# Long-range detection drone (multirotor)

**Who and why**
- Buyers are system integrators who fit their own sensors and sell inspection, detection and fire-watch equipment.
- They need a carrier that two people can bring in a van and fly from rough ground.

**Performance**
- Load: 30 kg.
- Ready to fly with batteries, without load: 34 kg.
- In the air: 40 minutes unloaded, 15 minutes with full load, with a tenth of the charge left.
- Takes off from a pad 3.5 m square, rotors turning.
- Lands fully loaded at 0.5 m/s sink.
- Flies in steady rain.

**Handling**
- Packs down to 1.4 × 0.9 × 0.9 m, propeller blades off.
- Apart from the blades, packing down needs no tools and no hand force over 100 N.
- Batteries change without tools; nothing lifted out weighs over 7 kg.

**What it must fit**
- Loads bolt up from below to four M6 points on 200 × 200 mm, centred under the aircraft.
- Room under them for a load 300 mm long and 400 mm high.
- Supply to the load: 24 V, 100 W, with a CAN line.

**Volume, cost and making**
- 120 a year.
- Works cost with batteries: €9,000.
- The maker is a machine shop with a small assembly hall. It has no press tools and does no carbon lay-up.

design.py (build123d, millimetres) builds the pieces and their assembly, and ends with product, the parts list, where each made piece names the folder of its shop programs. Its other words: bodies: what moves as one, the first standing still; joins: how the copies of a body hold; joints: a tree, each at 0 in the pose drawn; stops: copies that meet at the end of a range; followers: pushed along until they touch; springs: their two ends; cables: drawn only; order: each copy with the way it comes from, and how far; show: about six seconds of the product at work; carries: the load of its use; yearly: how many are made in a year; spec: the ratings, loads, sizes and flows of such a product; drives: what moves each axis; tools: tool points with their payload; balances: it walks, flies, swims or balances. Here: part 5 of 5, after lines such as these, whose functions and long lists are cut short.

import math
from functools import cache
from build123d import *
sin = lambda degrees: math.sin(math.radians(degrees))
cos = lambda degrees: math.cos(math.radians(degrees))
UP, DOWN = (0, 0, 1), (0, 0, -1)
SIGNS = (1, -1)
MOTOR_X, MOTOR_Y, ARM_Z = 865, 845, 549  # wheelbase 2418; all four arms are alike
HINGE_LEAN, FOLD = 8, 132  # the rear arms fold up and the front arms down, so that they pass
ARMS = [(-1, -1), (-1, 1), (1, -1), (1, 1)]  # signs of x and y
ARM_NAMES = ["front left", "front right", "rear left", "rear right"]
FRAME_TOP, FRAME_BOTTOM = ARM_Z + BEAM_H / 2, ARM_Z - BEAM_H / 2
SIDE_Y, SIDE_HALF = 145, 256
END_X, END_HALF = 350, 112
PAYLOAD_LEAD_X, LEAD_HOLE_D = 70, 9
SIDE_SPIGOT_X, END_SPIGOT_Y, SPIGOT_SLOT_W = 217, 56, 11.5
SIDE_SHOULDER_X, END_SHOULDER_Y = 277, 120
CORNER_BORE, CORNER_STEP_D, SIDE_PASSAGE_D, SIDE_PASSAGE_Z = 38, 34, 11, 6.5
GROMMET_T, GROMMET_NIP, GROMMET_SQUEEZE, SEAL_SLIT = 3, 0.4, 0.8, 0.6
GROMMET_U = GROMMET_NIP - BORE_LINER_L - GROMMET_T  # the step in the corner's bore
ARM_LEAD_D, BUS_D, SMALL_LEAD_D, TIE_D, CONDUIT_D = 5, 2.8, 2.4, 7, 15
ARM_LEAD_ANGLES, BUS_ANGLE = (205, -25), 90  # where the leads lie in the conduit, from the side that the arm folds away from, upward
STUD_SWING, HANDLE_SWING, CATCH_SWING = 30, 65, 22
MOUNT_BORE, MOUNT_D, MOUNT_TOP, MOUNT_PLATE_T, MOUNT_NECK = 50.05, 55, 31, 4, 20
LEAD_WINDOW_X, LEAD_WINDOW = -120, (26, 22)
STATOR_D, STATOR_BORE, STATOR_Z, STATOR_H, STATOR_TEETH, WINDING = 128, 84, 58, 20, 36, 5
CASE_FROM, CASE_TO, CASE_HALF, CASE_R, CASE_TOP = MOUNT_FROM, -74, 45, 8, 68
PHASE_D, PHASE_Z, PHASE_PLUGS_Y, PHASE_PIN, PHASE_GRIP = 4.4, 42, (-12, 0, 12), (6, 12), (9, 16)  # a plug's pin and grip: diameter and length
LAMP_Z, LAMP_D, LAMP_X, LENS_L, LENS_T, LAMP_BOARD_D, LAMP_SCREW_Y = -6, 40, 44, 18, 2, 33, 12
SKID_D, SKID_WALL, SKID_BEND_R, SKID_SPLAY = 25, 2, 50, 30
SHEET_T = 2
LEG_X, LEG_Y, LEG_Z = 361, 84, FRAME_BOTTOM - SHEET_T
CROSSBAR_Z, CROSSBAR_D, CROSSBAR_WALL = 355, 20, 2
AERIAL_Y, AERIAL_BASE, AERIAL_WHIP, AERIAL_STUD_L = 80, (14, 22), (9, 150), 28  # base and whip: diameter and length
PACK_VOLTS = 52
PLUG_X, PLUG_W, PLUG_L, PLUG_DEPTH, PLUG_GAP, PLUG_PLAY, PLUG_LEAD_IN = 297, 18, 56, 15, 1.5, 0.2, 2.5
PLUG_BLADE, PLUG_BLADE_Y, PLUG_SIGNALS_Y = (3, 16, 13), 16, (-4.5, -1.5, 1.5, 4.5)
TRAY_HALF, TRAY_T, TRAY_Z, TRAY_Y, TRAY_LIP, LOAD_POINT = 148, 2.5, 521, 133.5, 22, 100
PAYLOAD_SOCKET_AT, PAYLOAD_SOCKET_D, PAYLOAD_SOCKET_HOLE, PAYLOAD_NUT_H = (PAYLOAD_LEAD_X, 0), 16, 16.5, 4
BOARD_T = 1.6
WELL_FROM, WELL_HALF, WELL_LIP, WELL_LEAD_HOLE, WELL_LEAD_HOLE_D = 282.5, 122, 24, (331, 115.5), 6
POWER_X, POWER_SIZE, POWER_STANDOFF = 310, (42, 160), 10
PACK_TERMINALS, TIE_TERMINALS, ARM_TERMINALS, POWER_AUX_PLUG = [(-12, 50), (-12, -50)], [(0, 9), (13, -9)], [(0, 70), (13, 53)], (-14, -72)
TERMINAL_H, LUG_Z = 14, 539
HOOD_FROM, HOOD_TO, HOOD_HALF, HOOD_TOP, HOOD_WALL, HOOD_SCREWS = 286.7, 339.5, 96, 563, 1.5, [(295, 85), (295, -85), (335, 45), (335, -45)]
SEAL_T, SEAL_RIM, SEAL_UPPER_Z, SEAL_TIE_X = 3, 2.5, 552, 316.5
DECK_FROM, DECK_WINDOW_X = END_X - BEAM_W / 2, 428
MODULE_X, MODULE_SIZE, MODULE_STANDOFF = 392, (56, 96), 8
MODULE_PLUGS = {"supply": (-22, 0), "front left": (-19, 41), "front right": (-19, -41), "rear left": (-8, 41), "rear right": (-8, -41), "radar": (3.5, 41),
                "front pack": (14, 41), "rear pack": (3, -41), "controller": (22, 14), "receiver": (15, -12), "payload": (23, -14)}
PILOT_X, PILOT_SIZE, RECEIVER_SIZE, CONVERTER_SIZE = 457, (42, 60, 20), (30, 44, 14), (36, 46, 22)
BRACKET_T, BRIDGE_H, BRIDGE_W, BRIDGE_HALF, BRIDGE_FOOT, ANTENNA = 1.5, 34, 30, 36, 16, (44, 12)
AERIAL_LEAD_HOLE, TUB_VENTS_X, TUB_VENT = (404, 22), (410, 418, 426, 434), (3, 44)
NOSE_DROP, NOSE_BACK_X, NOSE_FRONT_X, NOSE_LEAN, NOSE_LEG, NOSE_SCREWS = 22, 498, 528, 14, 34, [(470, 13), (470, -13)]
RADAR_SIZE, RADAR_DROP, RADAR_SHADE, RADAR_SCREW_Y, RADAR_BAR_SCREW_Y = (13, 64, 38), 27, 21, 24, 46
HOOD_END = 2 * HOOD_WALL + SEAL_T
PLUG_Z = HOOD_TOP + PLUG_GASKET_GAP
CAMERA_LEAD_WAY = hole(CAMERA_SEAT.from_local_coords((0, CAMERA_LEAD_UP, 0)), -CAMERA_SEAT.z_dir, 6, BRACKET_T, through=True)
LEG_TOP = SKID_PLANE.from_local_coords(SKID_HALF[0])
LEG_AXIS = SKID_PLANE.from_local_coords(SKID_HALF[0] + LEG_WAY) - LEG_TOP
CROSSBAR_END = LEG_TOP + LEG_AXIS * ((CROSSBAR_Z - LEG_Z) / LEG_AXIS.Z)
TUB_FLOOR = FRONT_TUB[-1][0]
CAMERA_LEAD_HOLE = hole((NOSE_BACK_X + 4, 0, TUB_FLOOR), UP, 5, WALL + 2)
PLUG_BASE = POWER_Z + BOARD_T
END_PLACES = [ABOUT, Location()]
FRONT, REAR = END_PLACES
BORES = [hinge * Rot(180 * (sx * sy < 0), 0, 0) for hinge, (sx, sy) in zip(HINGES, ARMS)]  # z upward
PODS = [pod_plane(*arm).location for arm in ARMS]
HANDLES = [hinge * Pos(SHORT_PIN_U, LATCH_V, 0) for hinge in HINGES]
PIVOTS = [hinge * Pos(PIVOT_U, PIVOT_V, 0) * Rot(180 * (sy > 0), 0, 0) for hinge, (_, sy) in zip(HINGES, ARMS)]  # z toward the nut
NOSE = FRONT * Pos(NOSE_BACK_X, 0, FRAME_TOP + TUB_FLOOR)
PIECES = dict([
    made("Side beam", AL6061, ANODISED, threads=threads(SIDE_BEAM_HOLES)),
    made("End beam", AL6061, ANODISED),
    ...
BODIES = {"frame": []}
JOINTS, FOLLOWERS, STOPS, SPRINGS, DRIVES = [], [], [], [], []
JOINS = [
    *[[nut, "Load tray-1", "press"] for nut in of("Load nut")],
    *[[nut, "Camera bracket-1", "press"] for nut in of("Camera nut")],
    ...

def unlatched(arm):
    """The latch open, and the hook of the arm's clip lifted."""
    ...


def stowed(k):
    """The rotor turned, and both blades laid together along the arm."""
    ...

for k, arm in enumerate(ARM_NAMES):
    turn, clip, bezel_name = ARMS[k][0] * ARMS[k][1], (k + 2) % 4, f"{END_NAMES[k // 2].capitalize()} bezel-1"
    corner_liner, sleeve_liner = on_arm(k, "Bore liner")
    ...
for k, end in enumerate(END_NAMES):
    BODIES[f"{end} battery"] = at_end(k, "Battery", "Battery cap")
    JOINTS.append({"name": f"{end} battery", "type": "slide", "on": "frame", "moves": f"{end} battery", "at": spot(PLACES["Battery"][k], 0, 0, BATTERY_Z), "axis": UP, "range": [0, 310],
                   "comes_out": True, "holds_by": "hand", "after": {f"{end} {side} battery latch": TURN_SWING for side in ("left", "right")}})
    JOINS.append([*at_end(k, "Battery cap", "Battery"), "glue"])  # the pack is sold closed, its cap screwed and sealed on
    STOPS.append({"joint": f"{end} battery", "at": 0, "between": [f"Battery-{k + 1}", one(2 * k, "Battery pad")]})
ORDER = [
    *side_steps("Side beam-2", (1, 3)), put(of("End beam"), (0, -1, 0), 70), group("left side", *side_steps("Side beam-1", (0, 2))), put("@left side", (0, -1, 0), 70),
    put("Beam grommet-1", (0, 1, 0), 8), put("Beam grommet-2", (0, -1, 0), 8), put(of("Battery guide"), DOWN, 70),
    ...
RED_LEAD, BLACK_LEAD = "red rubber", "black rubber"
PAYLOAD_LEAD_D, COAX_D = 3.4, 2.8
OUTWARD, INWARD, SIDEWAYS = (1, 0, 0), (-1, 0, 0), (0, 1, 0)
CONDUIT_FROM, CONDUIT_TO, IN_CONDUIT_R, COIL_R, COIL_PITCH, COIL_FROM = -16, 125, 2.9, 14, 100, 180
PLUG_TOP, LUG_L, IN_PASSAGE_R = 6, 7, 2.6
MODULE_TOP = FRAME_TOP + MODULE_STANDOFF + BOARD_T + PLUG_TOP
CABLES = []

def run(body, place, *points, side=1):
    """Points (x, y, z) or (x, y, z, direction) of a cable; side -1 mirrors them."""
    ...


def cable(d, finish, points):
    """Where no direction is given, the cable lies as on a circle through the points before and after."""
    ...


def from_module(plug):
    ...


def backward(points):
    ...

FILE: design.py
def along_arm(k, angle, *in_pod):
    """Through the conduit and the coil to the pod."""
    sx, sy = ARMS[k]
    place, body = BORES[k], f"{ARM_NAMES[k]} arm"
    lying = lambda u, radius, turn=0: (u, -sx * sy * radius * cos(angle + turn), radius * sin(angle + turn))
    coil = [lying(COIL_FROM + COIL_PITCH * (n + 1) / 4, COIL_R, 90 * n + 45) for n in range(12)]
    return [*run("frame", place, *[(*lying(u, IN_CONDUIT_R), OUTWARD) for u in (CONDUIT_FROM, GROMMET_U + GROMMET_T)]),
            *run(body, place, (*lying(CONDUIT_TO, IN_CONDUIT_R), OUTWARD), (*lying(COIL_FROM - 20, COIL_R), OUTWARD), *coil, (*lying(COIL_FROM + 3.6 * COIL_PITCH, COIL_R), OUTWARD)),
            *run(body, PODS[k], *in_pod)]


def in_passage(x, lane, heading=OUTWARD):
    """One of three places in the upper passage of a corner."""
    return x, SIDE_Y + IN_PASSAGE_R * cos(120 * lane), ARM_Z + SIDE_PASSAGE_Z + IN_PASSAGE_R * sin(120 * lane), heading


def off_deck(plug, side, lane):
    """From the power module over the front end beam and down beside the hood; side: as the front is drawn."""
    x, y, z, _ = from_module(plug)
    return run("frame", FRONT, (x, side * y, z, UP), (x - 14, side * y + 6, z + 20 + (x - MODULE_X) / 3), (336 - 4 * lane, 82, 604 + 2 * lane), (317 - 4 * lane, 122, 578), side=side)


def through_beam(plug, sy, lane, to=SIDE_SHOULDER_X):
    return off_deck(plug, -sy, lane) + run("frame", Location(), *[in_passage(x, lane) for x in (-SIDE_SHOULDER_X, to)], side=sy)


def out_of_hood(x, z):
    return [(x, y, z, SIDEWAYS) for y in (HOOD_HALF - HOOD_END - 2, HOOD_HALF + 1)]


for k, (sx, sy) in enumerate(ARMS):
    arm, end, side = f"{ARM_NAMES[k]} arm", END_PLACES[k // 2], sx * sy
    cable(CONDUIT_D, BLACK_LEAD, run("frame", BORES[k], *[(u, 0, 0, OUTWARD) for u in (CONDUIT_FROM, GROMMET_U + GROMMET_T)]) + run(arm, BORES[k], (CONDUIT_TO, 0, 0, OUTWARD)))
    for n, (finish, (x, y)) in enumerate(zip((RED_LEAD, BLACK_LEAD), ARM_TERMINALS)):
        lane = side * SIGNS[n] * 5.5
        cable(ARM_LEAD_D, finish, run("frame", end, (POWER_X + x, y + LUG_L, LUG_Z, SIDEWAYS), *out_of_hood(POWER_X + x, LUG_Z), (298 + 7 * n, 150, ARM_Z - 4), side=side)
              + along_arm(k, ARM_LEAD_ANGLES[n], (LEAD_WINDOW_X - 40, lane, -8, OUTWARD), (LEAD_WINDOW_X, lane, MOUNT_TOP, UP)))
    start = off_deck(ARM_NAMES[k], side, -1) + run("frame", FRONT, (302, 158, 557), side=side) if sx < 0 else through_beam(ARM_NAMES[k], sy, 0)
    cable(BUS_D, BLACK_LEAD, start + along_arm(k, BUS_ANGLE, (LEAD_WINDOW_X - 32, 0, 8, OUTWARD), (LEAD_WINDOW_X - 8, 0, MOUNT_TOP, UP)))
    cable(SMALL_LEAD_D, BLACK_LEAD, run(arm, PODS[k], (LEAD_WINDOW_X + 8, 0, MOUNT_TOP, DOWN), (LEAD_WINDOW_X + 45, 0, LAMP_Z, OUTWARD), (LAMP_X + BOARD_T, 0, LAMP_Z, OUTWARD)))
    # The phase leads curl round the carrier's waist, with slack to be plugged
    plugged, winding = CASE_TO + PHASE_GRIP[1], STATOR_Z - WINDING
    for s in SIGNS:
        cable(PHASE_D, BLACK_LEAD, run(arm, PODS[k], (plugged, PHASE_PLUGS_Y[-1], PHASE_Z, OUTWARD), (-39, 31, 39, (0.3, 1, 0)), (-27, 47, winding, (0.4, 0.2, 1)), side=s))
    cable(PHASE_D, BLACK_LEAD, run(arm, PODS[k], (plugged, 0, PHASE_Z, OUTWARD), (-33, 10, PHASE_Z), (-12, 34, PHASE_Z - 1, (0.6, 1, 0)), (0, 54, winding, (0.3, 0.5, 1))))

for sy, finish, (x, y) in zip(SIGNS, (RED_LEAD, BLACK_LEAD), TIE_TERMINALS):
    half = lambda end, side: run("frame", end, (POWER_X + x, side * y + LUG_L, LUG_Z, SIDEWAYS), (SEAL_TIE_X, 62, SEAL_UPPER_Z, SIDEWAYS), *out_of_hood(SEAL_TIE_X, SEAL_UPPER_Z),
                                 (SIDE_SHOULDER_X, SIDE_Y, ARM_Z - SIDE_PASSAGE_Z, INWARD), side=side)
    cable(TIE_D, finish, half(FRONT, -sy) + backward(half(REAR, sy)))
for end in END_PLACES:
    for s, finish in zip(SIGNS, (RED_LEAD, BLACK_LEAD)):
        cable(TIE_D, finish, run("frame", end, (PLUG_X, PLUG_BLADE_Y, PLUG_Z, DOWN), (POWER_X + PACK_TERMINALS[0][0], PACK_TERMINALS[0][1] - LUG_L, LUG_Z, SIDEWAYS), side=s))

pack_signals = lambda end: run("frame", end, (PLUG_X, 0, PLUG_Z, DOWN), (PLUG_X + 8, 14, SEAL_UPPER_Z, (0.3, 1, 0)), (PLUG_X + 8, 45, SEAL_UPPER_Z), *out_of_hood(PLUG_X, SEAL_UPPER_Z))
cable(BUS_D, BLACK_LEAD, off_deck("front pack", 1, 3)[:-1] + run("frame", FRONT, (303, 112, 568, DOWN)) + backward(pack_signals(FRONT)))
cable(BUS_D, BLACK_LEAD, through_beam("rear pack", 1, 1) + backward(pack_signals(REAR)))
aux = lambda end, *onward: run("frame", end, (POWER_X + POWER_AUX_PLUG[0], -POWER_AUX_PLUG[1], PLUG_BASE + 12, UP), *out_of_hood(PLUG_X, SEAL_UPPER_Z), (303, 110, 562, (0.4, 0, 1)), (321, 88, 573), (334, 66, FRAME_TOP + 3), *onward, side=-1)
DECK_TOP = FRAME_TOP + SHEET_T
cable(BUS_D, BLACK_LEAD, aux(FRONT, (END_X, 22, MODULE_TOP + 16), (*from_module("supply")[:3], DOWN)))
cable(BUS_D, BLACK_LEAD, run("frame", FRONT, from_module("controller"), (426.5, MODULE_PLUGS["controller"][1], 613.5, OUTWARD), (PILOT_X - 18, MODULE_PLUGS["controller"][1], DECK_TOP + PILOT_SIZE[2], DOWN)))
cable(BUS_D, BLACK_LEAD, run("frame", FRONT, from_module("receiver"), (417.5, -12, 606, OUTWARD), (DECK_WINDOW_X + 1, -12, MODULE_TOP, DOWN), (DECK_WINDOW_X + 1, -12, DECK_TOP, DOWN),
                             (PILOT_X - RECEIVER_SIZE[0] / 2, -12, FRAME_TOP - 11, OUTWARD)))
cable(SMALL_LEAD_D, BLACK_LEAD, run("frame", FRONT, (PILOT_X + ANTENNA[0] / 2 - 4, 0, DECK_TOP + BRIDGE_H + 4, OUTWARD), (490, 0, 606, DOWN), (PILOT_X + PILOT_SIZE[0] / 2, 0, DECK_TOP + 12, INWARD)))
cable(SMALL_LEAD_D, BLACK_LEAD, run("frame", NOSE, (*CAMERA_LEAD_WAY["at"], CAMERA_LEAD_WAY["along"]), (CAMERA_LEAD_HOLE["at"].X - NOSE_BACK_X, 0, 0, UP))
      + run("frame", FRONT, (497, 0, 548), (PILOT_X + RECEIVER_SIZE[0] / 2, 0, FRAME_TOP - 8, INWARD)))
# The aerials' leads are tied to the front crossbar and the inside of the legs
stud_end, up_the_leg = Vector(CROSSBAR_END.X, AERIAL_Y, CROSSBAR_Z) - Vector(LEG_AXIS.X, 0, LEG_AXIS.Z).normalized() * (AERIAL_STUD_L - CROSSBAR_D / 2), (-LEG_AXIS.X, 0, -LEG_AXIS.Z)
for s in SIGNS:
    cable(COAX_D, BLACK_LEAD, run("frame", FRONT, (*stud_end, up_the_leg), (stud_end.X - 2, AERIAL_Y + 22, CROSSBAR_Z + 32), *[(*(LEG_TOP + LEG_AXIS * along - Vector(0, 17.5, 0)), -LEG_AXIS) for along in (140, 95)],
                                  (385, 52, 478), (*AERIAL_LEAD_HOLE, FRAME_TOP + TUB_FLOOR - 2, UP), (*AERIAL_LEAD_HOLE, FRAME_TOP + TUB_FLOOR + 6, UP), (PILOT_X - RECEIVER_SIZE[0] / 2, 6, FRAME_TOP - 7, OUTWARD), side=s))
# The radar's lead is tied to the rear left leg and the crossbar
cable(BUS_D, BLACK_LEAD, through_beam("radar", -1, 1) + run("frame", REAR, (314, 128, 560), (*WELL_LEAD_HOLE, LEG_Z + 18, DOWN), (*WELL_LEAD_HOLE, LEG_Z, DOWN), (338, 124, 470),
      *[tuple(LEG_TOP + LEG_AXIS * along - Vector(SKID_D / 2 + 4, 0, 0)) for along in (110, 140)], (CROSSBAR_END.X - 4, 130, CROSSBAR_Z + 15), (CROSSBAR_END.X + 8, 100, CROSSBAR_Z + 11), (CROSSBAR_END.X + 17, 72, CROSSBAR_Z),
      (CROSSBAR_END.X + 19, RADAR_SIZE[1] / 2, CROSSBAR_Z - 10, (0, -1, 0)), side=-1))
CONVERTER_FACE = PILOT_X - CONVERTER_SIZE[0] / 2
cable(BUS_D, BLACK_LEAD, aux(REAR, (END_X + 8, 36, DECK_TOP + 10), (408, 10, DECK_TOP + 16), (DECK_WINDOW_X - 2, 10, DECK_TOP, DOWN), (CONVERTER_FACE, 10, FRAME_TOP - 13, OUTWARD)))
cable(PAYLOAD_LEAD_D, BLACK_LEAD, run("frame", REAR, (CONVERTER_FACE, 10, FRAME_TOP - 13, INWARD), (DECK_WINDOW_X - 3, 10, DECK_TOP, UP), (406, 16, DECK_TOP + 18), (358, 36, DECK_TOP + 8), (334, 66, FRAME_TOP + 2), (308, 122, 566),
      *[in_passage(x, 2, INWARD) for x in (SIDE_SHOULDER_X, SIDE_SPIGOT_X)], (PAYLOAD_LEAD_X + 18, SIDE_Y + 5, ARM_Z, INWARD),
      (PAYLOAD_LEAD_X, SIDE_Y - 9, ARM_Z, (-0.3, -1, 0)), (PAYLOAD_LEAD_X - 2, 24, ARM_Z + 8, (0, -1, 0)), (PAYLOAD_SOCKET_AT[0], 2, TRAY_Z + 14, DOWN)))
cable(BUS_D, BLACK_LEAD, through_beam("payload", -1, 2, -SIDE_SPIGOT_X) + run("frame", FRONT, (PAYLOAD_LEAD_X + 18, SIDE_Y + 5, ARM_Z, INWARD), (PAYLOAD_LEAD_X, SIDE_Y - 9, ARM_Z, (-0.3, -1, 0)))
      + run("frame", REAR, (-40, -80, ARM_Z - 4), (PAYLOAD_SOCKET_AT[0] - 20, -12, ARM_Z + 4, (1, 0.5, 0)), (PAYLOAD_SOCKET_AT[0], -2, TRAY_Z + 14, DOWN)))

everywhere = lambda setting: {name: value for k in range(len(ARMS)) for name, value in setting(k).items()}
spin = lambda turns: everywhere(lambda k: {f"{ARM_NAMES[k]} rotor": 360 * turns * ARMS[k][0] * ARMS[k][1]})

product = {
    "name": "Long-range detection drone",
    "yearly": 120,
    "pieces": PIECES,
    "bodies": BODIES,
    "joins": JOINS,
    "joints": JOINTS,
    "followers": FOLLOWERS,
    "stops": STOPS,
    "springs": SPRINGS,
    "drives": DRIVES,
    "tools": [{"on": "Load tray-1", "at": [0, 0, TRAY_Z], "payload_kg": 30}],
    "balances": True,
    "cables": CABLES,
    "order": ORDER,
    "show": [
        {"move": spin(4), "seconds": 3, "steady": True},
        {"move": everywhere(lambda k: {**stowed(k), f"{ARM_NAMES[k]} rotor": spin(4)[f"{ARM_NAMES[k]} rotor"] + stowed(k)[f"{ARM_NAMES[k]} rotor"], f"{ARM_NAMES[k]} catch": CATCH_SWING}), "seconds": 1},
        {"move": {f"{arm} handle": HANDLE_SWING for arm in ARM_NAMES}, "seconds": 0.4},
        {"move": everywhere(lambda k: unlatched(ARM_NAMES[k])), "seconds": 0.3},
        {"move": {f"{arm} fold": FOLD for arm in ARM_NAMES[2:]}, "seconds": 1.1},
        {"move": {f"{arm} fold": FOLD for arm in ARM_NAMES[:2]}, "seconds": 1.1},
        {"move": {f"{arm} clip": 0 for arm in ARM_NAMES}, "seconds": 0.2},
    ],
    "carries": [{"on": ["Load tray-1"], "newtons": 300}],
    "spec": {"grams": 34000, "volts": PACK_VOLTS},
}
